Subject: Above-knee leg for active and heavier wearers

We fit artificial legs in our own workshops and need an above-knee prosthesis, right side first. It has a socket, a hydraulic knee controlled by a microprocessor, a shin and a spring foot. Our heavier wearers walk outdoors all day, take stairs and kneel. We expect to fit 4,000 a year. This is a premium product: safety comes before price.

It must carry a wearer of 136 kg. The knee must brake 100 N m when the wearer goes down stairs or sits down, and bend at least 115°. We would like the whole leg, with shoe, to weigh no more than 3.5 kg. Knee and shin have to pass into a trouser leg, so keep them within 135 mm front to back and 105 mm across.

One charge must last 40 hours. Wearers have 5 V chargers with a 3.5 x 1.35 mm barrel plug. If the power fails, the knee must not collapse; the wearer must be warned and still be able to sit down. The leg will be out in the rain.

We fit in one visit, without taking a cast, so the socket must come ready made. The first size is for a limb about 145 mm across under the brim, ending about 130 mm above the knee axis. The knee axis stands 570 mm above the ground, level with the other knee, in a size 45 shoe with 10 mm heel rise.

Our fitters must be able to tilt foot, knee and socket by at least 6° each way, and turn foot and socket separately. The joints must match our modular stock: pyramids 16 mm square and 12 mm high, held by four M8 set screws, and 34 mm tube.

Before release we will put the leg through the ISO 10328 strength and cyclic tests.

---

**What stairs, toe and heel ask**

The wearer weighs 136 kg x 9.81 = 1,334 N. Three cases size the leg:
- Stairs: 100 N m bends the knee against its brake.
- Toe load: the straight knee is pressed against its stop, also taken as 100 N m.
- Walking: 1,334 N under the ball of the foot, and 1.2 times that, 1,600 N, at heel strike and push-off.

**Braking the knee without driving it**

1. *The thigh swings the knee and a damper only resists.* A powered knee that averaged just 2 W would need 80 Wh for 40 hours. The 3.7 V, 1.2 Ah cell here holds 4.4 Wh, because it only turns two valves and feeds the electronics.

2. *A linear damper stands behind a single axle.* Its upper eye sits 23 mm behind and 5 mm above the axis, which gives a 29 mm stroke. A 22 mm bore at 175 bar pushes with 380 mm² x 17.5 MPa = 6.65 kN. The lever is 22.5 mm with the knee straight and 15.3 mm at 64°, so the brake gives 150 and 102 N m. An 18 mm bore would need about 260 bar for the same torque. A 30 mm crank would need only about 130 bar, but 8 mm more stroke, and the damper already fills the height above the tube. The price of this crank angle is a weak brake in deep flexion: 60 N m at 80°, 30 at 90°, none at 100°.

3. *The cylinder is 7075, 28 mm outside.* At 175 bar its plain wall carries 17.5 x (14² + 11²) / (14² - 11²) = 74 MPa. The edges of its ports carry more, which isn't worked out yet. A ball valve in the chamber floor limits the pressure: 17.5 MPa on its 1.5 mm seat is 31 N, which its spring holds.

4. *Two rotary spools meter the oil, one for bending and one for straightening.* Each has two opposed ports, so the oil does not press it sideways, and stands on a thrust ball bearing. A spool needs an estimated 0.03 N m at full pressure. Its gearmotor is rated at 0.04, peaks at 0.09 and turns the full 100° in about 0.15 s.

5. *Loss of power ends at a 0.4 mm bleed hole.* A 0.47 F capacitor turns the bending valve there and sounds the alarm. The knee then yields slowly, so the wearer can sit.

6. *The straight knee lands on the frame, not in the damper.* A nose on the head meets a shelf about 26 mm ahead of the axis: 100 N m / 26 mm = 3.8 kN. Through the damper it would be 4.4 kN at every step, or 280 MPa in the rod's 4.5 mm thread relief. The piston stops 2 mm short of the gland.

**A shin that holds the works**

7. *One hollow frame carries the axle, the damper pivot and the tube.* Milling it from solid would mean reaching deep into a closed room, so it is gravity die cast in A356 round a sand core, with 3.2 mm walls and thick cheeks at the axle. Stairs put an estimated 70 MPa on the cheeks. As cast the alloy yields at about 90, so the castings go out for T6, which brings 165. Fatigue from daily stairs is still to be calculated.

8. *The axle is hardened 420 steel, 12 mm, in flanged composite bushes.* The flanges take side thrust. A magnet on its end faces the angle sensor.

9. *A soft TPU cover opens down the back and goes round the frame.* It pads the frame and carries none of the load between socket and tube. A hard ASA shield protects the shin.

**A foot without an ankle hinge**

10. *Two nested blades bend in place of a joint.* They are 10 and 4 mm thick. The section of one solid 15 mm blade would be 15³ / (10³ + 4³) = 3.2 times as stiff. Standing on the ball puts 1,334 N x 123 mm = 164 N m on the ankle bend. If the outer blade took it all, 164 N m / 633 mm³ = 259 MPa. Push-off is estimated at 455 MPa. That is too near the yield of 7075, about 500, and far above its endurance, so the blades are Ti-6Al-4V, which yields at 880. Carbon would save roughly 0.5 kg, but our shop does not laminate.

11. *A forged 7075 sole blade runs from heel to toe.* Rubber wedges between it and the outer blade soften heel strike. The outer blade only rests on them.

**Fitting one wearer**

12. *Alignment uses the modular parts.* Three titanium pyramids tilt 7° each way. The split frame clamps the tube at any toe-out. An M36 x 1.5 thread with a pinch screw turns the socket. Even 230 N m puts only 151 MPa in the 34 x 2 mm tube.

13. *The socket is two glass-filled nylon mouldings, bonded.* Cup and neck lean different ways, so no single core would draw. A nylon liner with a rolled brim is bonded inside.

**Wires that follow the damper and stay dry**

14. *The main board stands in the front of the frame.* The damper's motor and gauge leads loop beside its lower pivot, where they move least. The board's five sockets have 3, 4, 5, 8 and 12 pins, so plugs cannot be swapped. Silicone fills a cup round each row.

**Making 4,000 legs a year**

- Injection moulding: socket parts, cover, shield, foot shell, axle caps, lid and carrier. These need draft and even walls.
- Forging: the three blades. The titanium pair is then annealed and milled all over.
- Turning and milling: pyramids, receivers, knee head and damper parts.
- Hardening and grinding: axle, upper pin and spools.
- Laser cutting: ankle pad and motor plate.
- Bought: screws, seals, bushes, balls, gearmotors, cell, gauges, suction valve, sock and shoe.

**Building from the oil outward**

1. Build the damper. Fill it under vacuum with the divider held at depth, then fit the reservoir spring and the damper's own foot.
2. Plug damper and electronics together on the bench, pot the lower plugs, and lower both into the frame.
3. Fit lower pin, charge socket, angle sensor and cell; pot the upper plugs.
4. Set in the head, slide the axle through, and pin the rod eye.
5. Clamp the tube; add cover, shield and closure.
6. Bolt up the foot; pull on shell, sock and shoe.
7. Build the socket, join all three pyramids, align, and tighten the set screws.

To change the cell, take off the cover, draw the upper pin, swing the damper back, pull the bung and peel the potting. That is workshop work.

**Against the brief**

The model that follows has none of the changes asked for here. Brake, valve and seals hold up its release; so does the weight, unless you agree to a heavier leg, and that answer isn't in yet.

- 136 kg wearer, ISO 10328: to be tested. Fretting at the ankle clamp is the main doubt. Bolt holes take 12.8 of the outer blade's 38 mm there, so the stress beside them must be found before the test.
- 100 N m braking: to be tested up to 64°, because the rod's narrow shoulders press on the piston and the rod eye with up to 6.65 kN, or 400 MPa if the threads take no share. That share must be worked out first, and the shoulders widened if the bronze piston would yield; missed beyond. The damper's upper eye must sit higher round the axle, so that 100 N m lasts through stairs and sitting. The knee pyramid above it must then rise toward the socket, and the tube start lower to give height for the longer stroke; all three places have to be worked out.
- Bend of 115°: met, 130°. Kneeling on the kneecap: to be tested.
- 3.5 kg: missed. I estimate 3.9 kg, mostly because of the metal foot. Carbon blades must be bought from a laminator, at a price still to be asked. That makes about 3.9 - 0.5 = 3.4 kg before the brake and valve changes add theirs, so the changed leg must be weighed, and its new foot go through ISO 10328 too.
- 135 x 105 mm: met, about 118 x 92.
- 40 hours: to be tested. The estimate is 1.08 of 1.2 Ah, with 12,000 strides.
- 5 V charger plug: met, the socket takes 3.5 x 1.35 mm.
- Power failure: to be tested with a dead cell, fuse or plug; missed if the bending valve's motor or its driver fails, which leaves only the alarm. A second bending valve in series, with its own motor and driver, must then brake the knee, and neither may shut tighter than its bleed hole, so that the wearer can still sit. It stands open until then and takes hardly any charge, but its room in the frame is still to be found.
- Rain: missed as drawn, since water can reach the gearmotors, the angle board and the cell's protection board. All three must be sealed, and the leg then tested.
- Ready-made socket for the given limb: met in size, about 144 mm across under the brim, its floor 128 mm above the knee axis. Suction and comfort are to be tested, since it fits less closely than one made on a cast.
- Knee at 570 mm, size 45 shoe, 10 mm heel rise: met, drawn at 570 in a 45, with 29.5 - 19.5 = 10 mm.
- Tilt of 6°: met, 7° at all three joints. Separate turning of foot and socket: met.
- Modular pyramids and tube: met, 16 mm square, 12 high, four M8 screws; 34 mm tube.
- 4,000 a year: tooling chosen for it; not costed.

One more risk: the frame's strength rests on a heat treatment that our shop can neither do nor check. So an outside laboratory checks every casting's hardness and pulls test bars from each batch before frames are fitted.

design.py (build123d, millimetres) builds the pieces and their assembly, and ends with product, the parts list, where each made piece names the folder of its shop programs. Its other words: bodies: what moves as one, the first standing still; joins: how the copies of a body hold; joints: a tree, each at 0 in the pose drawn; after: joints that move first; holds_by: the pair that keeps a setting, or hand, or load; stops: copies that meet at the end of a range; loops: pins that close a linkage; springs: their two ends; order: each copy with the way it comes from, and how far; show: about six seconds of the product at work; stands: false if it is held, hung or bolted down; bends: pressed aside as the other moves; in_place: wound, tied or threaded where it sits; limbs: a latch, tab or flap that bends as part of its piece; carries: the load of its use; yearly: how many are made in a year; spec: the ratings, loads, sizes and flows of such a product; drives: what moves each axis; harnesses: wires and cables with their ends, holds and runs, cut to length. Part 1 of 4:

FILE: design.py
"""Right above-knee prosthesis: socket, double receiver, hydraulic microprocessor knee in its cover, tube, spring foot and shoe."""

import math
from bisect import bisect
from collections import namedtuple
from functools import cache
from itertools import accumulate

from build123d import *


# X points to the toes and Y to the other leg. Knee and socket sizes count from the knee axis,
# damper sizes from its lower pivot, pyramid and receiver sizes from the centre of their dome.
FORWARD, BACK, MEDIAL, LATERAL, UP, DOWN = (1, 0, 0), (-1, 0, 0), (0, 1, 0), (0, -1, 0), (0, 0, 1), (0, 0, -1)
SIDES = (-1, 1)
ON_FLOOR = (Align.CENTER, Align.CENTER, Align.MIN)
HANGING = (Align.CENTER, Align.CENTER, Align.MAX)
LEAD = 0.5  # lead-in chamfer
PLAY = 0.04  # running fits, off the shaft
TIGHT = 0.03  # press fits
BOND = 0.1  # glue line
CAST_PLAY = 0.5  # against faces left as cast
RUBBER_GRIP = 0.5  # rubber pushed into a seat
DRAFT = 1  # of moulded walls, in degrees
ROOT_ROUND = 0.3  # inside corners of thin mouldings
SHUT_OFF_DRAFT = 3.5  # of the walls on which a mould's halves meet
SHUT_OFF = math.tan(math.radians(SHUT_OFF_DRAFT))
DRILL_POINT = 118
PITCH = {2: 0.4, 2.5: 0.45, 3: 0.5, 4: 0.7, 5: 0.8, 6: 1, 8: 1.25}
Drilling = namedtuple("Drilling", "at along d depth thread thread_depth lead", defaults=(0, 0, 0))


def polar(radius, degrees, centre=(0, 0)):
    return centre[0] + radius * math.cos(math.radians(degrees)), centre[1] + radius * math.sin(math.radians(degrees))


# ---- Axes
KNEE_HEIGHT = 570
FLEXION = 130
TILT = 7
TOE_OUT = 5
SOCKET_DOME_Z = 74
FOOT_DOME_Z = -374
CRANK_X, CRANK_Z = -23, 5  # upper damper pivot
PIVOT_X, PIVOT_Z = -8, -182  # lower damper pivot
CRANK_R = math.hypot(CRANK_X, CRANK_Z)
CRANK_ANGLE = math.degrees(math.atan2(CRANK_Z, CRANK_X))
DAMPER_LENGTH = math.hypot(CRANK_X - PIVOT_X, CRANK_Z - PIVOT_Z)
DAMPER_LEAN = math.degrees(math.atan2(CRANK_X - PIVOT_X, CRANK_Z - PIVOT_Z))
STROKE = DAMPER_LENGTH - math.hypot(PIVOT_X, PIVOT_Z) + CRANK_R
WEARER_KG = 136
OIL_BAR = 175  # the safety valve's setting, 6.7 kN: brakes 100 N m up to 64 degrees of flexion; the crank passes dead centre at 100

# ---- Skins. A row is a level section: z, back, front, half width, egg (wider ahead if above 0), fullness (2: an ellipse)
SOCKET_ROWS = ((55, -28, 28, 28, 0, 5), (61, -29, 29, 29, 0, 5), (76, -28, 33, 29.5, 0, 5), (92, -24, 41, 32, 0, 3), (109, -23, 52, 37, 0, 2.3),
               (126, -24, 66, 44, 0, 2.1), (143, -27, 80, 52, 0, 2.1), (160, -30, 90, 58, 0, 2.1), (190, -35, 93, 63, 0, 2.1),
               (240, -45, 89, 68, 0, 2.1), (300, -58, 86, 73, 0, 2.2), (365, -72, 86, 78, 0, 2.2))
LIMB_ROWS = ((126, -19, 59, 38.5, 0, 2.1), (143, -22, 73.5, 47, 0, 2.1), (160, -26, 85.5, 54, 0, 2.1), (190, -32.5, 90.5, 60.5, 0, 2.1),
             (240, -43, 87, 66, 0, 2.1), (300, -56, 84, 71, 0, 2.2), (365, -70, 84, 76, 0, 2.2))  # inside the socket
NECK_ROWS = ((67, -22, 25, 25, 0, 4), (76, -21.5, 29, 26, 0, 3.8), (92, -20.3, 37, 28.6, 0, 2.8), (109, -20, 48.3, 34, 0, 2.3), (128, -21.3, 63.5, 41.5, 0, 2.1))  # inside its block
COVER_ROWS = ((-271, -41, 34, 32, -0.05, 2.2), (-245, -43, 34, 33, -0.08, 2.2), (-188, -51, 38, 38, -0.12, 2.2), (-150, -59, 42, 43, -0.15, 2.3),
              (-117, -64, 46, 45, -0.15, 2.3), (-80, -61, 49, 44, -0.12, 2.4), (-40, -52, 50, 40, -0.08, 2.8), (0, -46, 52, 39, -0.06, 3), (25, -46, 52, 39, -0.06, 3))
FRAME_ROWS = ((-244, -22.5, 22.5, 22.5, 0, 2),
              (-215, -27, 24, 24, -0.03, 2.1), (-175, -39, 28, 28, -0.08, 2.2), (-140, -49, 31, 31, -0.1, 2.3), (-100, -55, 33, 33, -0.1, 2.4),
              (-70, -52, 34, 32, -0.06, 2.5), (-35, -43, 34, 30, 0, 2.8), (0, -38, 35, 30, 0, 3), (17, -38, 35, 30, 0, 3))
FOOT_ROWS = ((12, -107, 172, 41, 0.15, 2.9), (32, -116, 184, 44.5, 0.15, 2.9), (43, -115, 180, 44, 0.15, 2.9), (52, -113, 154, 42.5, 0.12, 2.8), (62, -111, 108, 41, 0.1, 2.7),
             (75, -108, 84, 38.5, 0.06, 2.6), (95, -99, 57, 34, 0.03, 2.5), (115, -86, 25, 30, 0, 2.4), (132, -74, 2, 27, 0, 2.6), (150, -66, -8, 25, 0, 3))
SOLE_ROWS = ((-2, -116, 185, 50, 0.12, 2.9), (7, -124, 192, 55, 0.12, 2.9), (20, -128, 195, 56.5, 0.12, 2.9), (42, -127, 196, 56, 0.14, 2.9))

# ---- Pyramid and receiver of the modular limb system: 16 square, 12 high, four M8 set screws
DOME_R = 25
DOME_BASE, DOME_BASE_R = 15, 20
PYRAMID_ROOT, PYRAMID_TOP = 23, 35
PYRAMID_SQUARE, PYRAMID_CORNERS_D, PYRAMID_TAPER, PYRAMID_FILLET = 16, 19.6, 8, 2
PYRAMID_NECK = PYRAMID_SQUARE / 2 - (PYRAMID_TOP - PYRAMID_ROOT) * math.tan(math.radians(PYRAMID_TAPER))
SEAT_R, RECEIVER_BORE_R = 16, 9
SEAT_Z, SEAT_INNER_Z = (math.sqrt(DOME_R**2 - r**2) for r in (SEAT_R, RECEIVER_BORE_R))
POCKET, POCKET_R, POCKET_TOP, POCKET_TAPER, POCKET_OPENING = 26.4, 8.2, 36.3, 14, 25  # undercut, to leave the set screws their thread
SET_SCREW_Z, SET_SCREW_L, LONG_SET_SCREW_L, BACK_OFF = 28.5, 12, 16, 1260
SET_SCREW_TIP = PYRAMID_SQUARE / 2 - (PYRAMID_TOP - SET_SCREW_Z) * math.tan(math.radians(PYRAMID_TAPER))
SET_SCREW_SEATS = [Rot(0, 0, turn) * Pos(SET_SCREW_TIP, 0, SET_SCREW_Z) * Rot(0, 90 + PYRAMID_TAPER, 0) for turn in range(0, 360, 90)]
SET_SCREW_HOLES = [Drilling(tuple((seat * Pos(0, 0, 15)).position), tuple(-Plane(seat).z_dir), 6.8, 19, 8, 15) for seat in SET_SCREW_SEATS]
ADAPTER_THREAD, ADAPTER_PITCH = 36, 1.5  # M36 x 1.5 adapter thread, class 4H/4h
ADAPTER_R = ADAPTER_THREAD / 2
TUBE_D, TUBE_WALL, TUBE_TOP = 34, 2, -195  # 34 mm modular tube
TUBE_SEAT, TUBE_SPIGOT, SPIGOT_WALL = 40, 74, (2.6, 0.8)  # its wall at root and tip
TUBE_LENGTH = TUBE_TOP - FOOT_DOME_Z - TUBE_SEAT
SPIGOT_R = TUBE_D / 2 - TUBE_WALL - BOND / 2
RING_R, RING_LOW, RING_TOP, RING_RELIEF, RING_RELIEF_R = 21.5, 32.8, 42, 35.3, 18.2
JAW_SLIT, JAW_ROOT = 0.8, 12.5  # frees the jaws from the closed ring that carries the set screws, and is centred over the outer one
SLIT_END_D, SLIT_END_TURN, SLIT_END_Z, RELIEF_ROUND = 4, 50, 32.7, 0.8  # it ends in two holes between the screws
RING_BLANK_R = 30
SLIT_ENDS = [Drilling((*polar(RING_BLANK_R, turn), SLIT_END_Z), (*polar(-1, turn), 0), SLIT_END_D, RING_BLANK_R - ADAPTER_R + 1) for turn in (270 - SLIT_END_TURN, 270 + SLIT_END_TURN)]
EAR_TURN, EAR_L, EAR_OUT, EAR_ROUND, EAR_BLEND, PINCH_R, SLIT = -30, 20, 28, 4, 5.5, 22.5, 1.5
PINCH_Z = (RING_LOW + JAW_SLIT + RING_TOP) / 2
PINCH_SEAT = Rot(0, 0, EAR_TURN) * Pos(6, -PINCH_R, PINCH_Z) * Rot(0, 90, 0)
THREADED_FROM, THREADED_TO = 31.5, 39.5
HEAD_TOP = 14.5
SHANK_D, SHANK_END, SHANK_FILLET = 20, -10, 1
SHANK_HOLLOW = Drilling((0, 0, SHANK_END), UP, 13, DOME_BASE - SHANK_END)
FOUR_HOLES = [(x * 18, y * 18) for x in SIDES for y in SIDES]  # four-hole adapter pattern: M6 on a 36 square
FLANGE_SQUARE, FLANGE_ROUND, FLANGE_T, FLANGE_HOLE = 47, 5.5, 3.5, 6.4
FLANGE_WAIST, FLANGE_WAIST_R = 20.3, 22  # hollowed between its holes
FLANGE_Z = DOME_BASE - FLANGE_T
FLANGE_HOLES = [Drilling((x, y, DOME_BASE), DOWN, FLANGE_HOLE, FLANGE_T + 0.5) for x, y in FOUR_HOLES]

# Half sections as (radius, z); a third number is the radius of the arc that ends there
PYRAMID_BLANK = [(PYRAMID_CORNERS_D / 2 - 1, PYRAMID_TOP), (PYRAMID_CORNERS_D / 2, PYRAMID_TOP - 1), (PYRAMID_CORNERS_D / 2, PYRAMID_ROOT), (DOME_BASE_R, DOME_BASE, DOME_R)]
KNEE_PYRAMID_SHANK = [(SHANK_D / 2 - LEAD, SHANK_END), (SHANK_D / 2 + TIGHT, SHANK_END + 1), (SHANK_D / 2 + TIGHT, HEAD_TOP - SHANK_FILLET),
                      (SHANK_D / 2 + TIGHT + SHANK_FILLET, HEAD_TOP, SHANK_FILLET), (DOME_BASE_R, HEAD_TOP)]
DOME_HOLLOW = [(16.5, FLANGE_Z), (14, DOME_BASE), (8, DOME_BASE + 3)]
RECEIVER_SEAT = [(SEAT_R, SEAT_Z), (RECEIVER_BORE_R, SEAT_INNER_Z, -DOME_R)]
TUBE_RECEIVER_OUTSIDE = [(17, SEAT_Z), (17, 20), (19, 24), (19, 31), (20, 32), (20, 36), (17.2, TUBE_SEAT)]
TUBE_RECEIVER_SPIGOT = [(SPIGOT_R, TUBE_SEAT), (SPIGOT_R, TUBE_SPIGOT - 1), (SPIGOT_R - LEAD, TUBE_SPIGOT)]
TUBE_RECEIVER_HOLLOW = [(SPIGOT_R - SPIGOT_WALL[1], TUBE_SPIGOT), (SPIGOT_R - SPIGOT_WALL[1], TUBE_SEAT + 18), (SPIGOT_R - SPIGOT_WALL[0], TUBE_SEAT + 2), (RECEIVER_BORE_R, POCKET_TOP + 1.5)]
THREADED_RECEIVER_OUTSIDE = [(ADAPTER_R - 1, SEAT_Z), (ADAPTER_R, SEAT_Z + 1), (ADAPTER_R, THREADED_TO - 1), (ADAPTER_R - 1, THREADED_TO)]
CLAMP_RECEIVER_OUTSIDE = [(17, SEAT_Z), (21, RING_LOW - 2), (21, RING_LOW)]

# ---- Socket
SOCKET_WALL, FLOOR_T, SOCKET_SEAM, SOCKET_BOND, END_ROUND = 2.4, 4.5, 152, 0.3, 24  # the socket's rounded end is bonded into a block: 160 N m put 2 MPa on the lap
SOCKET_LEAN, NECK_LEAN = -7, 16  # of their cores, toward the toes
SOCKET_SEAT = SOCKET_DOME_Z - FLANGE_Z
SOCKET_FLOOR = SOCKET_SEAT + FLOOR_T
CORNER_LUG_R, CORNER_LUG_AT, CORNER_LUG_Z, CORNER_LUG_H = 8, 21.5, 56, 9
BRIM = Pos(0, 0, 335) * Rot(-16, 0, 0)  # high over the hip
BRIM_W, BRIM_T, BRIM_FLARE = 10.4, 3.6, 8  # rolled outward, so that the seat bears on a round
INNER_WALL, INNER_PROUD = 1.5, 12
RIM_SWELL, RIM_H = 1.4, 12  # the socket's rim is thickened, and the brim stands on all of it: 667 N under the seat make 14 MPa
ANCHOR_T, ANCHOR_W, SLEEVE_D = 6.5, 11, 10  # two tapped bars, drawn down on sleeves so that no nylon is in the screws' grip
ANCHOR_HOLES = [Drilling((0, y, ANCHOR_T), DOWN, 5, ANCHOR_T + 4, 6, ANCHOR_T + 2.2) for _, y in FOUR_HOLES[:2]]
SLEEVE_HOLES = [Drilling((x, y, SOCKET_SEAT), UP, SLEEVE_D + 2 * BOND, FLOOR_T + 1) for x, y in FOUR_HOLES]
SUCTION_Z, SUCTION_TURN = 180, 70  # on the inner side
SUCTION_BOSS_D, SUCTION_BOSS_H, SUCTION_HOLE = 32, 0.5, 24
SUCTION_THREAD, SUCTION_PITCH, SUCTION_DEPTH, SUCTION_FLANGE_D, SUCTION_FLANGE_T = 18, 1.5, 6, 31, 2

# ---- Frame
FRAME_WALL, FRAME_END, FRAME_TOP, CROWN_Z, CROWN_X, CROWN_TOP = 3.2, -242, 15, 10, 13, 16
FRAME_OPENING = ((60, CROWN_Z), (CROWN_X, CROWN_Z, 3), (8, FRAME_TOP, 3), (-19, FRAME_TOP, 14), (-12, -34, 40), (-44, -98, 12), (-80, -98), (-80, 40), (60, 40))
BOSS_R, BOSS_IN, BOSS_OUT = 11.5, 21.1, 31.2
CHEEK, CHEEK_PLAN = ((23, 30), (23, -9), (28, -19), (40, -19), (40, 30)), ((-40, 22), (6, 22), (26, 31), (-40, 31))  # y, z and x, y: thick round the bearings
ROLL_R, ROLL_H, ROLL_IN, ROLL_Z = 6, 2.5, 3.5, (-88, -9)  # the rolled rear edge of each cheek

# Flanged composite bushes of the knee axle
KNEE_BORE = 12  # shaft diameter
KNEE_OD = 14  # housing bore
KNEE_L = 9  # length in all, flange included
KNEE_FLANGE = 20  # flange diameter
KNEE_WALL = 1.0  # wall and flange thickness
KNEE_CH = 0.6  # length of the 20 degree lead-in outside

AXLE_D, BEARING_D = KNEE_BORE, KNEE_OD
AXLE_END, AXLE_BORE, AXLE_FLAT, AXLE_FLAT_W = 28.5, 7, 5.4, 5  # a set screw in the flat keys and locates the axle
AXLE_COLLAR_D, AXLE_COLLAR = 13.6, (-31, -29.4)  # stops it short of the sensor as it is pushed in
MAGNET_D, MAGNET_T, HOLDER_D, HOLDER_SPIGOT = 6, 2.5, 10, 5  # the magnet stands clear of the steel: 80 mT at the sensor
PIVOT_BOSS_R, PIVOT_BOSS_IN, PIVOT_FACE, PIVOT_SPOT_D = 11.5, 19, 26.5, 19
INSERT_D, INSERT_FLANGE_D, INSERT_OUT, INSERT_RECESS_D, INSERT_HOLE = 15, 17, 28.5, 10, 5.5
CLAMP_BAND_TOP, STOP_RING = -222, (-200, -192)  # the two lands of the tube's bore
SPINE_BACKING = ((-40, STOP_RING[0]), (-17.5, STOP_RING[0]), (-20.5, -207, 8), (-20.5, CLAMP_BAND_TOP - 1), (-40, CLAMP_BAND_TOP - 1))  # joins them beside the slit
SPINE_W, SPINE = 24, ((-15, FRAME_END), (-29, FRAME_END), (-29, -222, 30), (-33, -192), (-24, -192), (-15, -226))
CLAMP_X, CLAMP_Z, CLAMP_SEAT, FRAME_SLIT = -22.5, -233, 8, 3  # 4 N m on the screw give 4 kN, and hold 130 N m about the tube
WINDOW_Z, WINDOW_W, WINDOW_H, WINDOW_R = -168, 20, 26, 9
LEDGE_Y, LEDGE_W, LEDGE_H = 15, 12, 11
SHELF_X, SHELF_W, SHELF_TOP, SHELF_LOW = 23.5, 22, -4.5, -13  # the extension stop, on which the head's nose lands
NOSE_X, NOSE_W, NOSE_LOW, NOSE_T, NOSE_BLEND = 29, 22, -6, 5, 8.2  # 100 N m presses it down with 3.8 kN, at 43 MPa
CORBEL = ((SHELF_X, NOSE_LOW - CAST_PLAY), (SHELF_X, SHELF_LOW), (33, -32), (40, -32), (40, NOSE_LOW - CAST_PLAY))  # under it, from cheek to cheek
BUMPER_D, BUMPER_H, BUMPER_PROUD = 4, 4, 0.4  # they take the last degree and then lie flush
BUMPER_HOLES = [Drilling((SHELF_X + 3.3, side * 5, NOSE_LOW), DOWN, 4.5, BUMPER_H - BUMPER_PROUD) for side in SIDES]
POST_Y, POST_Z, POST_D = 17, -47, 9
WIRE_HOLE_X, WIRE_HOLE_D, GROMMET_Y = 16, 6, 26.2
WIRE_HOLE = Drilling((WIRE_HOLE_X, -BOSS_OUT, 0), MEDIAL, WIRE_HOLE_D, 10)
TUBE_BORE = Drilling((0, 0, FRAME_END), UP, TUBE_D + PLAY, TUBE_TOP - FRAME_END, lead=LEAD)
CROWN_ROUND, CROWN_WALL, CROWN_GROOVE, CROWN_PEG_X, CROWN_PEG_Y, CROWN_PEG_D = 3.2, 1.6, 2.8, 27, 14.5, 3  # a groove takes the glue, and two pegs centre it
CAP_R, CAP_TIP_X, CAP_TIP_R, CAP_OUT, CAP_WALL = 13, 17, 7, 35, 1
DOWEL_D, DOWEL_L, DOWEL_Z = 2, 6, 9.3  # two dowels centre the angle board on the bearing's bore
DOWEL_HOLES = [Drilling((0, -BOSS_OUT, side * DOWEL_Z), MEDIAL, DOWEL_D - 0.02, 5) for side in SIDES]

# ---- Knee head
HEAD_W, HEAD_FRONT, HUB_R, LUG_R = 40, 20, 15, HEAD_TOP - CRANK_Z
AXLE_SCREW_ANGLE, AXLE_SCREW_L = 24, 20
AXLE_SCREW_WAY = Vector(FORWARD).rotate(Axis.Y, -AXLE_SCREW_ANGLE)
NOSE_FACE = AXLE_SCREW_WAY.dot(Vector(NOSE_X, 0, NOSE_LOW + NOSE_T))
AXLE_SCREW_HOLE = Drilling(tuple(AXLE_SCREW_WAY * NOSE_FACE), tuple(-AXLE_SCREW_WAY), 4.2, 20, 5, 18.5)
SHANK_HOLES = [Drilling((0, SHANK_D / 2 + TIGHT, 0), LATERAL, AXLE_D + 0.3, SHANK_D + 2),  # the axle keeps the pressed shank from leaving
               Drilling(tuple(AXLE_SCREW_WAY * 12.5), tuple(-AXLE_SCREW_WAY), 5.5, 9)]
SHANK_BORE = Drilling((0, 0, HEAD_TOP), DOWN, SHANK_D, HEAD_TOP + HUB_R + 0.5, lead=SHANK_FILLET)
FORK_W, FORK_FLOOR = 14.4, -13
PIN_D, BUSH_D, BUSH_L, UPPER_PIN_L = 8, 10, 10, 34
PIN_CAP_D, PIN_CAP_T = 12, 2.5
LOWER_PIN_D, LOWER_BUSH_D, LOWER_PIN_END = 12, 14, 24
LOWER_PIN_HOLES = [Drilling((0, 0, side * LOWER_PIN_END), (0, 0, -side), 4.2, LOWER_PIN_END + LEAD, 5, 9.4) for side in SIDES]
INSERT_OUTSIDE = [(INSERT_D / 2 - LEAD, FORK_W / 2), ((INSERT_D - PLAY) / 2, FORK_W / 2 + LEAD), ((INSERT_D - PLAY) / 2, PIVOT_FACE), (INSERT_FLANGE_D / 2, PIVOT_FACE),
                  (INSERT_FLANGE_D / 2, INSERT_OUT - LEAD), (INSERT_FLANGE_D / 2 - LEAD, INSERT_OUT)]
INSERT_RECESS = [(INSERT_RECESS_D / 2, INSERT_OUT), (INSERT_RECESS_D / 2, PIVOT_FACE), (INSERT_HOLE / 2, PIVOT_FACE)]
INSERT_BORE = [(LOWER_PIN_D / 2, LOWER_PIN_END), (LOWER_PIN_D / 2, FORK_W / 2 + 0.3), (LOWER_PIN_D / 2 + 0.3, FORK_W / 2)]
CHIN_ANGLE = CRANK_ANGLE + math.degrees(math.acos((HUB_R - LUG_R) / CRANK_R))  # the way the flat between hub and lugs faces
STOP_R, STOP_W, STOP_Y, STOP_FROM, STOP_TO = 12, 11.5, 13.6, 130, 244
LEDGE_X = polar(CRANK_R, CRANK_ANGLE + FLEXION)[0] + STOP_R
LEDGE_Z = polar(CRANK_R, CRANK_ANGLE + FLEXION)[1]
SHELL_R, SHELL_ROUND, SHELL_BACK, SHELL_SEAT_R, SHELL_SCREW_Y = 23, 2, -18, 20.5, 13.5
SHELL_SKIN, SHELL_RIB, SHELL_PAD_X, SHELL_PAD_Y = 2.4, 1.4, (-13.6, -5), 9  # cored out but for a rib and the screws' pads
CHIN_WAY = Vector(polar(1, CHIN_ANGLE)[0], 0, polar(1, CHIN_ANGLE)[1])
SHELL_HOLES = [Drilling(tuple(CHIN_WAY * HUB_R + CHIN_WAY.cross(Vector(LATERAL)) * 2 + (0, side * SHELL_SCREW_Y, 0)), tuple(-CHIN_WAY), 2.5, 6.7, 3, 5.5) for side in SIDES]
STOP_HOLES = [Drilling((CRANK_X - LUG_R, side * STOP_Y, CRANK_Z), FORWARD, 2.05, 7, 2.5, 5.6) for side in SIDES]
POST_HOLES = [Drilling((LEDGE_X, side * POST_Y, POST_Z), FORWARD, 2.5, 5.4, 3, 4.6) for side in SIDES]

# ---- Damper
BARREL_D, BORE_D, ROD_D = 28, 22, 8
BARREL_LOW, BARREL_TOP, RESERVOIR_TOP, CHAMBER_FLOOR = 26, 130, 51, 55
END_THREAD, END_PITCH, END_THREAD_L, END_TAP_L, END_DRILL_L = 25, 1, 7, 7.5, 9
GLAND_BORE_D, GLAND_BORE_LOW = 23, 112  # wider than the piston's ring, which so passes the upper port untouched
RING_LEAD, RING_LEAD_ANGLE, SPOOL_LEAD, SPOOL_LEAD_ANGLE = 0.45, 30, 0.3, 20  # lead-ins for the O-rings
BLOCK_LOW, BLOCK_TOP, BLOCK_BACK, BLOCK_HALF = 54, 120, -28, 17
BLOCK_FLAT, BLOCK_BACK_HALF, FACET_Z, FACET_DROP = (-24, -11), 12, 106, 8
RIB_LOW, RIB_BACK, RIB_W, RIB_BLEND, RIB_FLARE = 42.5, -22.5, 6, 5.5, 30  # the rib widens round the motors, and leaves the gallery's plug 2.4 of wall
VALVE_X, VALVE_Y, RETURN_X = -21.5, 8.5, -16.3  # flexion valve on the outer side, extension valve on the inner
GALLERY_D, PORT_D, PORT_SPOT_D, PORT_SPOT_X, FEED_X, FEED_LEAN = 4, 3, 5, -22.4, -17.2, 12
UPPER_PORT, LOWER_PORT, METER_Z, RESERVOIR_PORT = 114, 71.8, 65.7, 49.4
CHECKS, CROSS_X = (85, 101), -22.5  # into the lower and the upper chamber; the outlets are narrower than the balls, and lie behind them
CHECK_SEAT_X, CHECK_SEAT_D, CHECK_BORE, BALL_D = -19, 3, 5, 4
PLUG_THREAD, PLUG_L, PLUG_HEAD_D, PLUG_HEAD_T, PLUG_SEAL_T = 6, 4.5, 9.2, 2, 1
PLUG_TIP = BLOCK_BACK + PLUG_L - PLUG_SEAL_T
BALL_X = CHECK_SEAT_X - math.sqrt(BALL_D**2 - CHECK_SEAT_D**2) / 2
BALL_LIFT, BALL_STOP_D, BALL_STOP_FLANGE_D, BALL_STOP_T = 1, 2.4, 4.6, 0.4
BALL_STOP_L = round(BALL_X - BALL_D / 2 - BALL_LIFT - PLUG_TIP, 2)
BALL_STOP_OUTSIDE = [(BALL_STOP_D / 2, BALL_STOP_L), (BALL_STOP_D / 2, BALL_STOP_T), (BALL_STOP_FLANGE_D / 2, BALL_STOP_T), (BALL_STOP_FLANGE_D / 2, 0)]
SPOOL_D, SPOOL_TOP, SPOOL_COLLAR_D, SPOOL_COLLAR_TOP, SPOOL_GROOVE = 6, 69.5, 7.8, 60.3, 62.1
METER_D, VALVE_TURN, DRIVE_SLOT, DRIVE_DEPTH = 2.5, 100, 1.5, 2  # each spool meters at two opposed ports, so the oil does not press it aside
BLEED_D = 0.4  # at the far end of the turn this hole alone faces a port: the knee then yields at 80 degrees a second under 60 N m
LINK_X, LINK_FLOOR, LINK_CAP_D, LINK_CAP_T = (VALVE_X + RETURN_X) / 2, 13, 8, 2  # a capped slot leads each outer port back to the return gallery
LINK_CAP_OUTSIDE = [(LINK_CAP_D / 2 - 0.2, LINK_CAP_T), (LINK_CAP_D / 2 + 0.02, LINK_CAP_T - 0.3), (LINK_CAP_D / 2 + 0.02, 0)]
RACE_D, RACE_H, RACE_T, RACE_BALL, RACE_BALLS = 8, 3.5, 1.1, 1.6, 6  # F3-8M thrust ball bearing: the oil presses a spool onto it with 450 N
SPOOL_PLAY, SPOOL_FLOAT = 0.016, 0.2
SPOOL_LOW = BLOCK_LOW + RACE_H
HOME_FLAT, HOME_TURN = 0.8, 270 - VALVE_TURN / 2  # a flat meets the pin just past each end of the turn: there the encoder finds its zero
PLATE_T, PLATE_SCREW_X, PLATE_SCREW_Y, PLATE_HOLE_D = 3, -14.5, 13, 3.4
MOTOR_D, MOTOR_L, MOTOR_NOSE, MOTOR_PITCH, MOTOR_NOSE_L, MOTOR_SHAFT = 10, 26, 6, 0.5, 2.8, 3
MOTOR_FACE = BLOCK_LOW - PLATE_T
RING_GROOVE_D, RING_GROOVE_W = 19.6, 2  # O-ring 19 x 1.5
GLAND_GROOVE_D = 20.6  # O-ring 20 x 1.5
SPOOL_GROOVE_D, SPOOL_GROOVE_W = 4.4, 1.3  # O-ring 4.2 x 1
RELIEF_W, RELIEF_DEPTH = 1.5, 0.75
PISTON_LOW, PISTON_TOP, PISTON_RING_Z, SPRING_GUIDE_D = 106.5, 114, 109.3, 16.4  # at the knee's stop the piston is still 2 short of the gland
SAFETY_TOP, SAFETY_STEM_D, SAFETY_SEAT_D, SAFETY_BALL_D, SAFETY_SCREW_L = 74, 10, 1.5, 3, 5  # the safety valve stands in the chamber's floor and guides the spring
GLAND_LOW, GLAND_RING_Z, GLAND_FLANGE_TOP, GLAND_TOP, GLAND_NOSE_D, GLAND_FLATS = 116, 119, 131.5, 136, 19, 17
KEEPER_D, KEEPER_T, ROD_SEAL_D, ROD_SEAL_H, ROD_SEAL_ROOM, WIPER_D, WIPER_H = 17, 1.5, 14, 4, 5, 12, 2.5
ROD_WAY_D = 8.3
DIVIDER_LOW, DIVIDER_TOP, DIVIDER_RING_Z, SPRING_POCKET_D, DIVIDER_POCKET_TOP = 40, 48, 43.3, 15, 46.5
DIVIDER_LAND, DIVIDER_CROWN_D = 45.6, 18  # even at the roof, its land leaves the port open and its ring stays below it
DIVIDER_POCKET = Drilling((0, 0, DIVIDER_LOW), UP, SPRING_POCKET_D, DIVIDER_POCKET_TOP - DIVIDER_LOW, 16, 4)  # M16 x 1: a gauge holds it at depth until the filler is shut
DIVIDER_TRAVEL = DIVIDER_LOW - BARREL_LOW - END_THREAD_L  # 3.8 for the rod and 2.9 for oil at 90 C
FOOT_EYE_R, FOOT_FLANGE, FOOT_POCKET_LOW, NECK_W, NECK_BLEND, VENT_Z = 10, 22, 25, 12, 3.2, 17
LOCK_RING_D, LOCK_RING_T, LOCK_RING_FLATS = 32, 4, 30  # locks the foot where its eye lies square to the valve block
EYE_R, EYE_W, EYE_SHANK, EYE_SHANK_W = 9, 14, 13, 11
ROD_THREAD, ROD_LOWER_L, ROD_UPPER_L = 6, 9, 8
ROD_TOP = DAMPER_LENGTH - EYE_SHANK
GAUGE_Z, GAUGE_W, GAUGE_H, GAUGE_T = 14.1, 10, 9, 1.2
THERMISTOR_Z, THERMISTOR_W, THERMISTOR_L, THERMISTOR_T = 38, 3, 6, 2  # on the reservoir's wall: the controller warns from 70 C and makes up for thinning oil
SLIDE_R, GLAND_R = BORE_D / 2 - PLAY, GLAND_BORE_D / 2 - PLAY
Spring = namedtuple("Spring", "wire outer coils free fitted")
EXTENSION_SPRING = Spring(1.5, 20, 9, 90.5, PISTON_LOW - CHAMBER_FLOOR)  # 35 to 62 N, against 30 N of seal friction; a swing takes it from 550 to 890 MPa
RESERVOIR_SPRING = Spring(1.6, 14, 5, 32, DIVIDER_POCKET_TOP - FOOT_POCKET_LOW)  # 1.9 bar: refills the chambers at 450 degrees a second
CHECK_SPRING = Spring(0.2, 3.4, 3, 3.2, round(2 * BALL_X - CHECK_SEAT_X - PLUG_TIP - BALL_STOP_T, 2))  # opens at 0.17 bar
SAFETY_SPRING = Spring(0.7, 4, 9, 14.1, 10)  # 31 N: opens at 175 bar
SAFETY_SPRING_Z = RESERVOIR_TOP + LEAD + SAFETY_SCREW_L
SAFETY_BALL_Z = SAFETY_SPRING_Z + SAFETY_SPRING.fitted + math.sqrt(SAFETY_BALL_D**2 - (SAFETY_SPRING.outer - 2 * SAFETY_SPRING.wire) ** 2) / 2
SAFETY_SEAT_Z = SAFETY_BALL_Z + math.sqrt(SAFETY_BALL_D**2 - SAFETY_SEAT_D**2) / 2
SAFETY_OUTSIDE = [(SAFETY_STEM_D / 2 - 0.2, RESERVOIR_TOP), (SAFETY_STEM_D / 2 + 0.02, RESERVOIR_TOP + LEAD), (SAFETY_STEM_D / 2 + 0.02, CHAMBER_FLOOR),
                  (SPRING_GUIDE_D / 2, CHAMBER_FLOOR), (SPRING_GUIDE_D / 2, SAFETY_TOP - 3), (SPRING_GUIDE_D / 2 - 1, SAFETY_TOP)]
SAFETY_BORE = Drilling((0, 0, RESERVOIR_TOP), UP, 4.2, SAFETY_SEAT_Z - RESERVOIR_TOP - (4.2 - SAFETY_SEAT_D) / 2 / math.tan(math.radians(DRILL_POINT / 2)), 5, 8)
SAFETY_INLET = Drilling((0, 0, SAFETY_TOP), DOWN, SAFETY_SEAT_D, SAFETY_TOP - SAFETY_BALL_Z)
FLOOR_HOLE = Drilling((0, 0, CHAMBER_FLOOR), DOWN, SAFETY_STEM_D, CHAMBER_FLOOR - RESERVOIR_TOP + LEAD)
DIVIDER_OUTSIDE = [(DIVIDER_CROWN_D / 2, DIVIDER_TOP), (DIVIDER_CROWN_D / 2, DIVIDER_LAND), (SLIDE_R - 0.3, DIVIDER_LAND), (SLIDE_R, DIVIDER_LAND - 0.3),
                   (SLIDE_R, DIVIDER_LOW + LEAD), (SLIDE_R - LEAD, DIVIDER_LOW)]
PISTON_OUTSIDE = [(SLIDE_R - LEAD, PISTON_TOP), (SLIDE_R, PISTON_TOP - LEAD), (SLIDE_R, PISTON_LOW + LEAD), (SLIDE_R - LEAD, PISTON_LOW),
                  (SPRING_GUIDE_D / 2, PISTON_LOW), (SPRING_GUIDE_D / 2, PISTON_LOW - 1.5), (SPRING_GUIDE_D / 2 - LEAD, PISTON_LOW - 2)]
GLAND_SPIGOT = [(GLAND_R - LEAD, GLAND_LOW), (GLAND_R, GLAND_LOW + 1), (GLAND_R, BARREL_TOP - END_THREAD_L - 0.5), (END_THREAD / 2, BARREL_TOP - END_THREAD_L + 0.5),
                (END_THREAD / 2, BARREL_TOP), (BARREL_D / 2, BARREL_TOP)]
GLAND_NOSE = [(GLAND_NOSE_D / 2 - LEAD, GLAND_TOP), (GLAND_NOSE_D / 2, GLAND_TOP - LEAD), (GLAND_NOSE_D / 2, GLAND_FLANGE_TOP), (BARREL_D / 2 - LEAD, GLAND_FLANGE_TOP), (BARREL_D / 2, GLAND_FLANGE_TOP - LEAD)]
KEEPER_OUTSIDE = [(KEEPER_D / 2 - 0.2, KEEPER_T), (KEEPER_D / 2 + TIGHT, KEEPER_T - 0.3), (KEEPER_D / 2 + TIGHT, 0)]
SEAL_TOP = GLAND_LOW + KEEPER_T + ROD_SEAL_ROOM
GUIDE_LOW = GLAND_TOP - WIPER_H - BUSH_L
GLAND_SEAL_BORE = [(KEEPER_D / 2 + 0.3, GLAND_LOW), (KEEPER_D / 2, GLAND_LOW + 0.3), (KEEPER_D / 2, GLAND_LOW + KEEPER_T), (ROD_SEAL_D / 2 + 0.3, GLAND_LOW + KEEPER_T),
                   (ROD_SEAL_D / 2, GLAND_LOW + KEEPER_T + 0.8), (ROD_SEAL_D / 2, SEAL_TOP), (ROD_WAY_D / 2, SEAL_TOP)]
GLAND_GUIDE_BORE = [(WIPER_D / 2 + 0.3, GLAND_TOP), (WIPER_D / 2, GLAND_TOP - 0.3), (WIPER_D / 2, GLAND_TOP - WIPER_H), (BUSH_D / 2 + 0.3, GLAND_TOP - WIPER_H),
                    (BUSH_D / 2, GLAND_TOP - WIPER_H - 0.8), (BUSH_D / 2, GUIDE_LOW), (ROD_WAY_D / 2, GUIDE_LOW)]
FOOT_SPIGOT = [(END_THREAD / 2 - 0.8, BARREL_LOW + END_THREAD_L), (END_THREAD / 2, BARREL_LOW + END_THREAD_L - 0.8), (END_THREAD / 2, FOOT_FLANGE)]
FOOT_POCKET = Drilling((0, 0, BARREL_LOW + END_THREAD_L), DOWN, SPRING_POCKET_D, BARREL_LOW + END_THREAD_L - FOOT_POCKET_LOW)
SPOOL_OUTSIDE = [(SPOOL_D / 2 - 0.3, SPOOL_TOP), ((SPOOL_D - SPOOL_PLAY) / 2, SPOOL_TOP - 0.3), ((SPOOL_D - SPOOL_PLAY) / 2, SPOOL_COLLAR_TOP), (SPOOL_COLLAR_D / 2, SPOOL_COLLAR_TOP), (SPOOL_COLLAR_D / 2, SPOOL_LOW)]
SPOOL_BORE = Drilling((0, 0, SPOOL_TOP), DOWN, GALLERY_D, SPOOL_TOP - METER_Z + METER_D / 2 + 0.2)
FACET = ((BLOCK_BACK - FACET_DROP, 2 * FACET_Z - BLOCK_TOP), (BLOCK_BACK + FACET_DROP, BLOCK_TOP), (BLOCK_BACK - FACET_DROP, BLOCK_TOP))
VENT_HOLES = [Drilling((0, 0, FOOT_POCKET_LOW), DOWN, 2, FOOT_POCKET_LOW - VENT_Z + 1), Drilling((-NECK_W / 2, 0, VENT_Z), FORWARD, 1.5, NECK_W / 2)]
EYE_HOLES = [Drilling((0, 0, -EYE_SHANK), UP, 5, 12.5, ROD_THREAD, 12.4), Drilling((-EYE_R, 0, 0), FORWARD, 3.3, 7.1, 4, 7)]

# Bending: lower chamber, flexion valve, return gallery, upper check. Straightening: upper chamber, extension valve, return gallery, lower check.
GALLERIES = [Drilling((RETURN_X, 0, BLOCK_TOP), DOWN, GALLERY_D, 39), Drilling((RETURN_X, 0, RIB_LOW), UP, GALLERY_D, 39)]
PORT_SPOT = Drilling((BLOCK_BACK, VALVE_Y, UPPER_PORT), FORWARD, PORT_SPOT_D, PORT_SPOT_X - BLOCK_BACK)  # a square start on the facet for the upper port
PORTS = [Drilling((PORT_SPOT_X, VALVE_Y, UPPER_PORT), FORWARD, PORT_D, 18.2),
         Drilling((FEED_X, VALVE_Y, BLOCK_TOP), (polar(-1, FEED_LEAN)[1], 0, polar(-1, FEED_LEAN)[0]), PORT_D, 29),
         Drilling((BLOCK_BACK, -VALVE_Y, LOWER_PORT), FORWARD, PORT_D, 24),
         Drilling((RIB_BACK, 0, RESERVOIR_PORT), FORWARD, PORT_D, 13),
         *(Drilling((CROSS_X, side * BLOCK_HALF, z), (0, -side, 0), PORT_D, BLOCK_HALF) for side, z in zip(SIDES, CHECKS))]
METER_PORTS = [Drilling((x, side * BLOCK_HALF, METER_Z), (0, -side, 0), METER_D, BLOCK_HALF) for side in SIDES for x in (VALVE_X, RETURN_X)]
LINK_SEATS = [Drilling((LINK_X, side * BLOCK_HALF, METER_Z), (0, -side, 0), LINK_CAP_D, LINK_CAP_T) for side in SIDES]
SPOOL_PORTS = Drilling((0, SPOOL_D / 2, METER_Z), LATERAL, METER_D, SPOOL_D + LEAD)
BLEED_WAY = Vector(LATERAL).rotate(Axis.Z, -VALVE_TURN)
SPOOL_BLEED = Drilling(tuple(Vector(0, 0, METER_Z) - BLEED_WAY * SPOOL_D / 2), tuple(BLEED_WAY), BLEED_D, 1.5)
GALLERY_PLUGS_SUNK, PORT_PLUGS_SUNK, EXPANDED = (1, 0), (0, 0.4, 0, 0, 2, 2), 1.005  # as set, an expander plug bites deeper into the wall
RISERS = [Drilling((VALVE_X, side * VALVE_Y, BLOCK_LOW), UP, GALLERY_D, depth) for side, depth in zip(SIDES, (30.5, 39))]
VALVE_BORES = [Drilling((VALVE_X, side * VALVE_Y, SPOOL_COLLAR_TOP + SPOOL_FLOAT), UP, SPOOL_D, 10) for side in SIDES]
COLLAR_BORES = [Drilling((VALVE_X, side * VALVE_Y, BLOCK_LOW), UP, RACE_D + 0.1, SPOOL_COLLAR_TOP + SPOOL_FLOAT - BLOCK_LOW) for side in SIDES]
HOME_HOLES = [Drilling((VALVE_X, side * BLOCK_HALF, (SPOOL_LOW + SPOOL_COLLAR_TOP) / 2), (0, -side, 0), DOWEL_D - 0.02, DOWEL_L + 1) for side in SIDES]
PLATE_HOLES = [Drilling((PLATE_SCREW_X, side * PLATE_SCREW_Y, BLOCK_LOW), UP, 2.5, 7, 3, 6) for side in SIDES]
PLATE_CLEARANCES = [Drilling((*hole.at[:2], PLATE_T), DOWN, PLATE_HOLE_D, PLATE_T + 1) for hole in PLATE_HOLES]
MOTOR_HOLES = [Drilling((VALVE_X, side * VALVE_Y, PLATE_T), DOWN, MOTOR_NOSE - MOTOR_PITCH, PLATE_T + 3, MOTOR_NOSE, PLATE_T + 1.5) for side in SIDES]
CHECK_DEPTH = CHECK_SEAT_X - BLOCK_BACK - (CHECK_BORE - CHECK_SEAT_D) / 2 / math.tan(math.radians(DRILL_POINT / 2))
PLUG_HOLES = [*(Drilling((BLOCK_BACK, 0, z), FORWARD, CHECK_BORE, CHECK_DEPTH, PLUG_THREAD, 5) for z in CHECKS),
              Drilling((BLOCK_BACK, 0, METER_Z), FORWARD, CHECK_BORE, 10.5, PLUG_THREAD, 5)]  # the last is the filler
CHECK_SEATS = [Drilling((BLOCK_BACK, 0, z), FORWARD, CHECK_SEAT_D, RETURN_X - BLOCK_BACK) for z in CHECKS]

# ---- Electronics
BOARD_W, BOARD_L, BOARD_T, BOARD_R, BOARD_LEAN = 30, 86, 1, 0.6, 5.5
BOARD_PLANE = Plane((21.9, 0, -108), x_dir=LATERAL, z_dir=(polar(1, 180 - BOARD_LEAN)[0], 0, polar(1, 180 - BOARD_LEAN)[1]))
BOARD_SCREWS = [(x, y) for x in (-12, 12) for y in (-27.5, 27.5)]
LID_H, LID_WALL, LID_POST_R, LID_PILOT, GASKET_T, CARRIER_T = 3.7, 1.6, 2.6, 1.6, 1, 2
BOARD_HOLE, LID_ROOF, LID_POST_H, GASKET_SQUEEZE, CARRIER_NECK, CARRIER_NECK_W, TAB_T = 2.2, 0.9, 4.4, 0.2, 7, 27, 2.2
ARM_Y, ARM_Z, ARM_STEP = (11.2, 13.9), (-63.2, -57.8), 4.2  # where the carrier's arms leave its neck, beside the plugs
RESERVE_W, RESERVE_L, RESERVE_T, RESERVE_TABS, RESERVE_Y = 14, 21, 3.2, 5.5, -11  # the reserve capacitor, on the board's back in a blister of the carrier
BEEPER, SOUND_HOLE = (-6.2, -3.4), 2
CELL_T, CELL_W, CELL_L, CELL_X, CELL_Y, CELL_Z, CELL_PAD_T = 6, 34, 52, -14, 20.1, -98, 1
CELL_LEAD_X, CRADLE_WALL, CRADLE_Y, CELL_ROOM_T, BUNG_T = 12, 1, 19.4, 6.7, 3  # air, a wall and foam lie between the cell and the hot damper
SENSOR_T, SENSOR_R, SENSOR_TIP_R, SENSOR_PAD_PITCH, SENSOR_HOLE = 0.8, 11.8, 5.4, 1.3, 2.1

CELL_NETS, ANGLE_NETS, CHARGE_NETS, OIL_NETS = "CELL NTC GND", "V_SENS GND SCL SDA", "INLET GND", "OIL GND"
BRAKE_NETS, TOE_NETS = (f"V_SENS GND {bridge}_N {bridge}_P" for bridge in ("BRAKE", "TOE"))
MOTOR_NETS = [f"{valve}_P {valve}_N V_ENC GND {valve}_A {valve}_B" for valve in ("FLEX", "EXT")]
# Across, end and pins of each socket. No two have the same number of pins.
BOARD_PLUGS = {"J1": (-8.3, 1, CELL_NETS), "J2": (8, 1, ANGLE_NETS), "J3": (5.9, -1, f"{MOTOR_NETS[0]} {BRAKE_NETS} {OIL_NETS}"),
               "J4": (-7.9, -1, f"{MOTOR_NETS[1]} {CHARGE_NETS}"), "J5": (-0.4, 1, f"{TOE_NETS} -")}
PLUG_Y, SOCKET_REACH, SOCKET_H = 36.6, 2.8, 3  # JST SH, side entry
CUP_FLOOR = 33.2  # a bulkhead closes each end of the lid; beyond it lid and board make a cup round the plugs, which is filled with silicone, mouth up
TOE_GAUGE_X, TOE_GAUGE_Z = 30.7, -36  # on the frame's front wall under the stop, where 100 N m of toe load make 260 microstrain
CHARGE_Z, CHARGE_X, CHARGE_D, CHARGE_L, CHARGE_PANEL, CHARGE_LEAN = -171, -37, 8, 8, 3.5, 17
CHARGE_FACE = Plane((-43, 0, WINDOW_Z), x_dir=LATERAL, z_dir=(polar(1, 180 + CHARGE_LEAN)[0], 0, polar(1, 180 + CHARGE_LEAN)[1]))
CORING_Y, CORING_Z, CORING_D = 6.4, -165.6, 3.4
FLAP_W, FLAP_L, FLAP_R, FLAP_T, FLAP_HINGE = 13, 22, 5, 1.5, 6

# ---- Cover. Outlines are corners (x, z), with the radius of a rounded one
COVER_WALL, COVER_SEAM, SEAM_BEVEL = 2.4, 0.8, 30  # the seam opens inward
COVER_PROFILE = ((70, 12), (12, 23, 70), (-23, 14, 18), (-11, -34, 14), (-41, -72, 120), (-59, -104, 8), (-90, -130), (-90, -290), (70, -290))  # domed over the knee
COVER_EDGE, RIM_DEPTH, RIM_W = 5, 5.6, 3.4  # the edge is rounded, and rolls inward into a rim
SHIELD_TOP, SHIELD_LOW = -33, -236
SHIELD_EDGE = ((70, SHIELD_TOP), (34, SHIELD_TOP, 10), (2, -77, 150), (-12, -108, 50), (0, -226, 12), (24, SHIELD_LOW, 30), (70, SHIELD_LOW))
SHIELD_SUNK, SHIELD_T, SHIELD_GAP, LEDGE_LAP = 3, 2.4, 0.3, 9
SHIELD_SEAT = SHIELD_SUNK + SHIELD_T + BOND
SHIELD_TONGUE_W, SHIELD_TONGUE_L = 20, 6  # it tucks behind the collar, as the shield's top does behind the kneecap
BEVEL_WIDE, BEVEL_NARROW, BEVEL_WAY = 9, 1.5, Vector(BACK).rotate(Axis.Y, 40)  # the facet round the shield is widest where the edge faces this way
PAD_R, PAD_TIP_X, PAD_TIP_R, PAD_ROOT, PAD_FLANK = 16.5, 25, 8, 36.2, 35
PAD_Y, PAD_CREST_X, PAD_CROWN_R, DIMPLE_R, DIMPLE_Y = 42.8, -10, 105, 4, 40.8
SHOULDER_X, KNEECAP_X, KNEECAP_R, KNEECAP_LEAN, KNEECAP_EDGE = 43, 53, 110, 3.5, 3
KNEECAP_ROOT, KNEECAP_FACE = ((24, -40, 14), (28, 17.5, 8)), ((14, -36, 8), (18.5, 13.5, 5))  # y, z
HONEYCOMB_X, HONEYCOMB_Z, HONEYCOMB_DEPTHS, CELL_PITCH, CELL_WEB = 36, -9, (12.5, 12.5, 11, 6), 7.4, 1.5  # the cells get shallower toward the flanks
CAP_RING_Y, CAP_RING_R, CAP_RING_TIP_R = 32, 17, 9  # a ring snaps over each axle cap
REAR_WINDOW = ((-22, -152, 6), (-11, -214, 6), (11, -214, 6), (22, -152, 6))  # y, z
COVER_RIBS, COVER_RIB_T = (-118, -146, -165, -178, -191, -204), 1.6
COLLAR_RIBS = (-234, -240)  # they bear on the frame's foot
CLOSURE_Z, CLOSURE_H, CLOSURE_L, CLOSURE_T, CLOSURE_PAD_X, NAIL_ROOM = -133, 13, 42, 2, -45, 7
HOOK_Y, HOOK_CATCH_X, HOOK_L, HOOK_W, HOOK_T, BARB, BARB_PLAY = 13, -53, 8, 8, 1.4, 0.8, 0.35

# ---- Foot, in the shoe's frame with the ground at 0
FOOT_DOME_HEIGHT = KNEE_HEIGHT + FOOT_DOME_Z
HEEL_X, BALL_OF_FOOT_X, TOE_BREAK_X, HEEL_BED, BALL_BED, TOE_SPRING, BED_R = -45, 75, 132, 29.5, 19.5, 6, 100  # 10 mm heel rise
SHELL_WALL, SHELL_TOP, SOCK_T, UPPER_T = 2.5, 86, 0.8, 4.2
HEEL_LOCK_X, TOE_POCKET_X = -98, 156  # lips of the shell close over both ends of the sole blade
BED_RIBS, BED_RIB_T, BED_RIB_H = range(-80, 141, 44), 2.4, 4  # they run from the blade's edges to the shell's sides
TOE_CLEFTS, TOE_ROOT_Z, TOE_TIP_Z, CLEFT_R = (16, -4, -20, -34), 55, 23, 2.5  # degrees round from the front
TOENAILS, NAIL_Z, NAIL_DEPTH = ((27, 11), (6, 9), (-12, 8), (-27, 7), (-41, 6)), 43, 0.3  # degrees, and width
INNER_BLADE_T, OUTER_BLADE_T, BLADE_W, BLADE_GAP, BLADE_CORNER = 4, 10, 38, 1, 13.5  # the outer blade takes most of the ankle's moment and bears the heel wedges, so in titanium it is the thicker
BLADE_TOE_W, BLADE_TOE_CORNER = 16, 4
Leaf = namedtuple("Leaf", "depth thickness taper")  # below the first one's inner face; between these angles of the instep it narrows as its moment falls
INNER_LEAF, OUTER_LEAF = Leaf(0, INNER_BLADE_T, (214, 257)), Leaf(INNER_BLADE_T + BLADE_GAP, OUTER_BLADE_T, (222, 262))
ANKLE_R, ANKLE_X, ANKLE_Z, ANKLE_BEND, BLADE_STRAIGHT, BLADE_TOP_FLAT, BLADE_TOE_FLAT = 25, -13, 162, 105, 12, 31, 26
BLADE_STACK = INNER_BLADE_T + BLADE_GAP + OUTER_BLADE_T
BLADE_SEAT, BLADE_TOP = ANKLE_Z + ANKLE_R, ANKLE_Z + ANKLE_R + BLADE_STACK
SOLE_BLADE_T, SOLE_PLATE_T, SOLE_PLATE_EDGE = 6.5, 3.5, 1.5  # a wide plate with rounded edges, under a keel that is this thick at the toe bolts
SOLE_BLADE_TOP = BALL_BED + SHELL_WALL + SOLE_BLADE_T
INSTEP_START = polar(BLADE_STRAIGHT, 180 + ANKLE_BEND, polar(ANKLE_R, 90 + ANKLE_BEND, (ANKLE_X, ANKLE_Z)))
INSTEP_R = (INSTEP_START[1] - SOLE_BLADE_TOP - BLADE_STACK) / (1 + math.cos(math.radians(ANKLE_BEND)))
INSTEP_CENTRE = polar(INSTEP_R, ANKLE_BEND - 90, INSTEP_START)
TOE_BOLT_PITCH, ANKLE_BOLT_HOLE, TOE_BOLT_HOLE = 14, 6.4, 5.5
ANKLE_BOLTS = [(x * 7.5, y * 8) for x in SIDES for y in SIDES]  # M6, class 12.9, 14 kN each at 15 N m: the clamp stays shut at push-off
ANKLE_CLAMP_X, TOE_CLAMP_X = ANKLE_X + BLADE_TOP_FLAT / 2, INSTEP_CENTRE[0] + BLADE_TOE_FLAT / 2
TOE_BOLTS = [TOE_CLAMP_X + side * TOE_BOLT_PITCH / 2 for side in SIDES]
WEDGE_BACK, WEDGE_FRONT, WEDGE_W, WEDGE_LEAN = -24, 38, 10, 18
SOLE_BLADE_BACK, SOLE_BLADE_FRONT, SOLE_BLADE_W, SOLE_HEEL_W = -108, 170, 64, 44
SOLE_BLADE_EDGE = ((SOLE_BLADE_BACK, SOLE_HEEL_W / 2, 20), (30, SOLE_HEEL_W / 2, BED_R), (85, SOLE_BLADE_W / 2, BED_R), (SOLE_BLADE_FRONT, SOLE_BLADE_W / 2, 26))
KEEL_BACK, KEEL_FRONT, KEEL_W, KEEL_DRAFT, KEEL_ROOT = -103, 158, 30, 10, 3
# The ridge is highest under the wedges, where heel strike bends the blade most.
SOLE_BLADE_RIDGE = ((-120, 35), (WEDGE_BACK, 44), (22, 40.5, BED_R), (82, SOLE_BLADE_TOP, BED_R), (130, SOLE_BLADE_TOP, BED_R), (190, 30.5))
BUTTRESS_T, BUTTRESS_TOP, BUTTRESS_LEAN, BUTTRESS_ROOT = 5.5, 56, 1, 4  # holds the wedges, which heel strike drives backward
ADAPTER_W, ADAPTER_BACK, ADAPTER_FRONT, ADAPTER_ROUND, ADAPTER_LOW, ADAPTER_TOP, ADAPTER_HEEL, RAKE_TOP = 46, -17, 20, 15, 169, 204, -12, 191
TRIM_X, TRIM_LOW, TRIM_T, TRIM_ROUND = 0, 181, 1.5, 5
FOOT_PLATE_LOW, FOOT_PLATE_ROUND, ANKLE_BOLT_SEAT = 205, 1.5, 181
FOOT_CHANNEL, FOOT_CHANNEL_W, FOOT_CHANNEL_DEPTH = ((ANKLE_CLAMP_X, 0), (ANKLE_CLAMP_X, 17.5), (-10, 17.5), (-16.5, 11), (-16.5, 0)), 6, 4.5  # lightens the plate from below
FOOT_PLATE_HOLLOW = Drilling((ANKLE_CLAMP_X, 0, FOOT_PLATE_LOW - FOOT_DOME_HEIGHT), UP, 12, 7)
FOOT_PLATE_HOLES = [Drilling((ANKLE_CLAMP_X + x, y, FOOT_PLATE_LOW - FOOT_DOME_HEIGHT), UP, 5, 9.2, 6, 7.6) for x, y in ANKLE_BOLTS]
ADAPTER_POCKET = ((-10.5, -20, 5.5), (17, -20, 12), (17, 20, 12), (-10.5, 20, 5.5))  # for the bolts' heads
BLADE_SLOT, BLADE_RELIEF, RELIEF_CORNER, CHEEK_FRONT = BLADE_W + 0.6, 1.5, 3.2, 4
ADAPTER_RAKE = ((ADAPTER_HEEL, ADAPTER_LOW), (ADAPTER_BACK - 1, RAKE_TOP), (ADAPTER_BACK - 1, ADAPTER_LOW))
ADAPTER_CHIN = ((ADAPTER_HEEL, ADAPTER_LOW), (ADAPTER_FRONT + 1, ADAPTER_LOW + 5), (ADAPTER_FRONT + 1, ADAPTER_LOW))
ADAPTER_HOLES = [Drilling((ANKLE_CLAMP_X + x, y, ANKLE_BOLT_SEAT), UP, ANKLE_BOLT_HOLE, BLADE_SEAT - ANKLE_BOLT_SEAT + 1) for x, y in ANKLE_BOLTS]
SOLE_BLADE_HOLES = [Drilling((x, 0, SOLE_BLADE_TOP - SOLE_BLADE_T), UP, TOE_BOLT_HOLE, SOLE_BLADE_T + 1, lead=(11.2 - TOE_BOLT_HOLE) / 2) for x in TOE_BOLTS]
CUFF = ((-100, 119), (-14, 148, 6), (30, 122), (30, 170), (-100, 170))

# ---- Shoe. Outlines are seen from the side
SHOE_MOUTH = ((-140, 116), (-88, 120, 10), (-64, 80, 22), (-30, 84, 30), (-4, 108, 12), (16, 105, 10), (46, 86, 60), (95, 64, 6), (106, 80), (106, 170), (-140, 170))  # collar and throat
COLLAR_R, COLLAR_FRONT, COLLAR_SEAM, THROAT_SUNK = 4.5, 0, 0.8, 2.4
OVERLAY = ((-140, 5), (-140, 96), (-103, 92, 10), (-57, 56, 4), (-22, 72, 40), (4, 88, 8), (26, 74, 14), (22, 48, 14), (60, 21), (104, 19), (124, 42, 24), (210, 50), (210, 5))  # heel counter, saddle and toe cap
OVERLAY_T = 1.2
HEEL_LOOP = Plane.XZ * Pos(-119, 114) * Rot(0, 0, -58)
LOOP_R, LOOP_L, LOOP_W, LOOP_T = 6.5, 30, 12, 1.5
TONGUE_ROWS = ((86, -50, 74, 37, 0, 2.6), (116, -50, 46, 35, 0, 2.3), (134, -50, 31, 34, 0, 2.3), (150, -50, 22, 33, 0, 2.3))
TONGUE_EDGE, TONGUE_T = ((80, 82), (14, 82), (-18, 117, 12), (0, 142, 16), (80, 142)), 12
EYELETS = ((92, 56), (73, 64), (55, 72), (38, 81), (21, 91), (6, 97))  # x, z
EYELET_D, LACE_W, LACE_T, LACE_LEAN = 5, 5.5, 1.6, 38
ROCKER = ((-140, 16), (-106, 0, 40), (-22, 0, 20), (2, 6, 40), (44, 0, 60), (120, 0, 200), (205, 20), (205, -10), (-140, -10))  # lifted at heel, arch and toe
WELT = ((-140, 42), (-70, 37, 200), (-8, 40, 150), (76, 24, 200), (150, 23, 80), (205, 40), (205, -20), (-140, -20))  # the sole's rim, which cups the upper
WELT_SUNK, WELT_H, WELT_EDGE = 2.8, 8, 1.4
WAIST_X, WAIST_Y, WAIST_R, WAIST_LEAN = 6, 44, 120, 24  # the arch is scooped out from both sides
TREADS, TREAD_W, TREAD_H = (-92, -62, -34, 62, 88, 114, 140, 163, 180), 5, 7


# ---- Shared shapes
@cache
def row_at(rows, z):
    """The section at height z, on smooth curves through the rows that never overshoot them."""
    k = min(max(bisect([row[0] for row in rows], z) - 1, 0), len(rows) - 2)
    step = rows[k + 1][0] - rows[k][0]
    t, sizes = (z - rows[k][0]) / step, []
    for i in range(1, 6):
        before, here, after = ((rows[j + 1][i] - rows[j][i]) / (rows[j + 1][0] - rows[j][0]) for j in (max(k - 1, 0), k, min(k + 1, len(rows) - 2)))
        start, end = (2 * here * other / (here + other) if here * other > 0 else 0 for other in (before, after))
        sizes.append(rows[k][i] + step * t * (start + t * (3 * here - 2 * start - end + t * (start + end - 2 * here))))
    return sizes
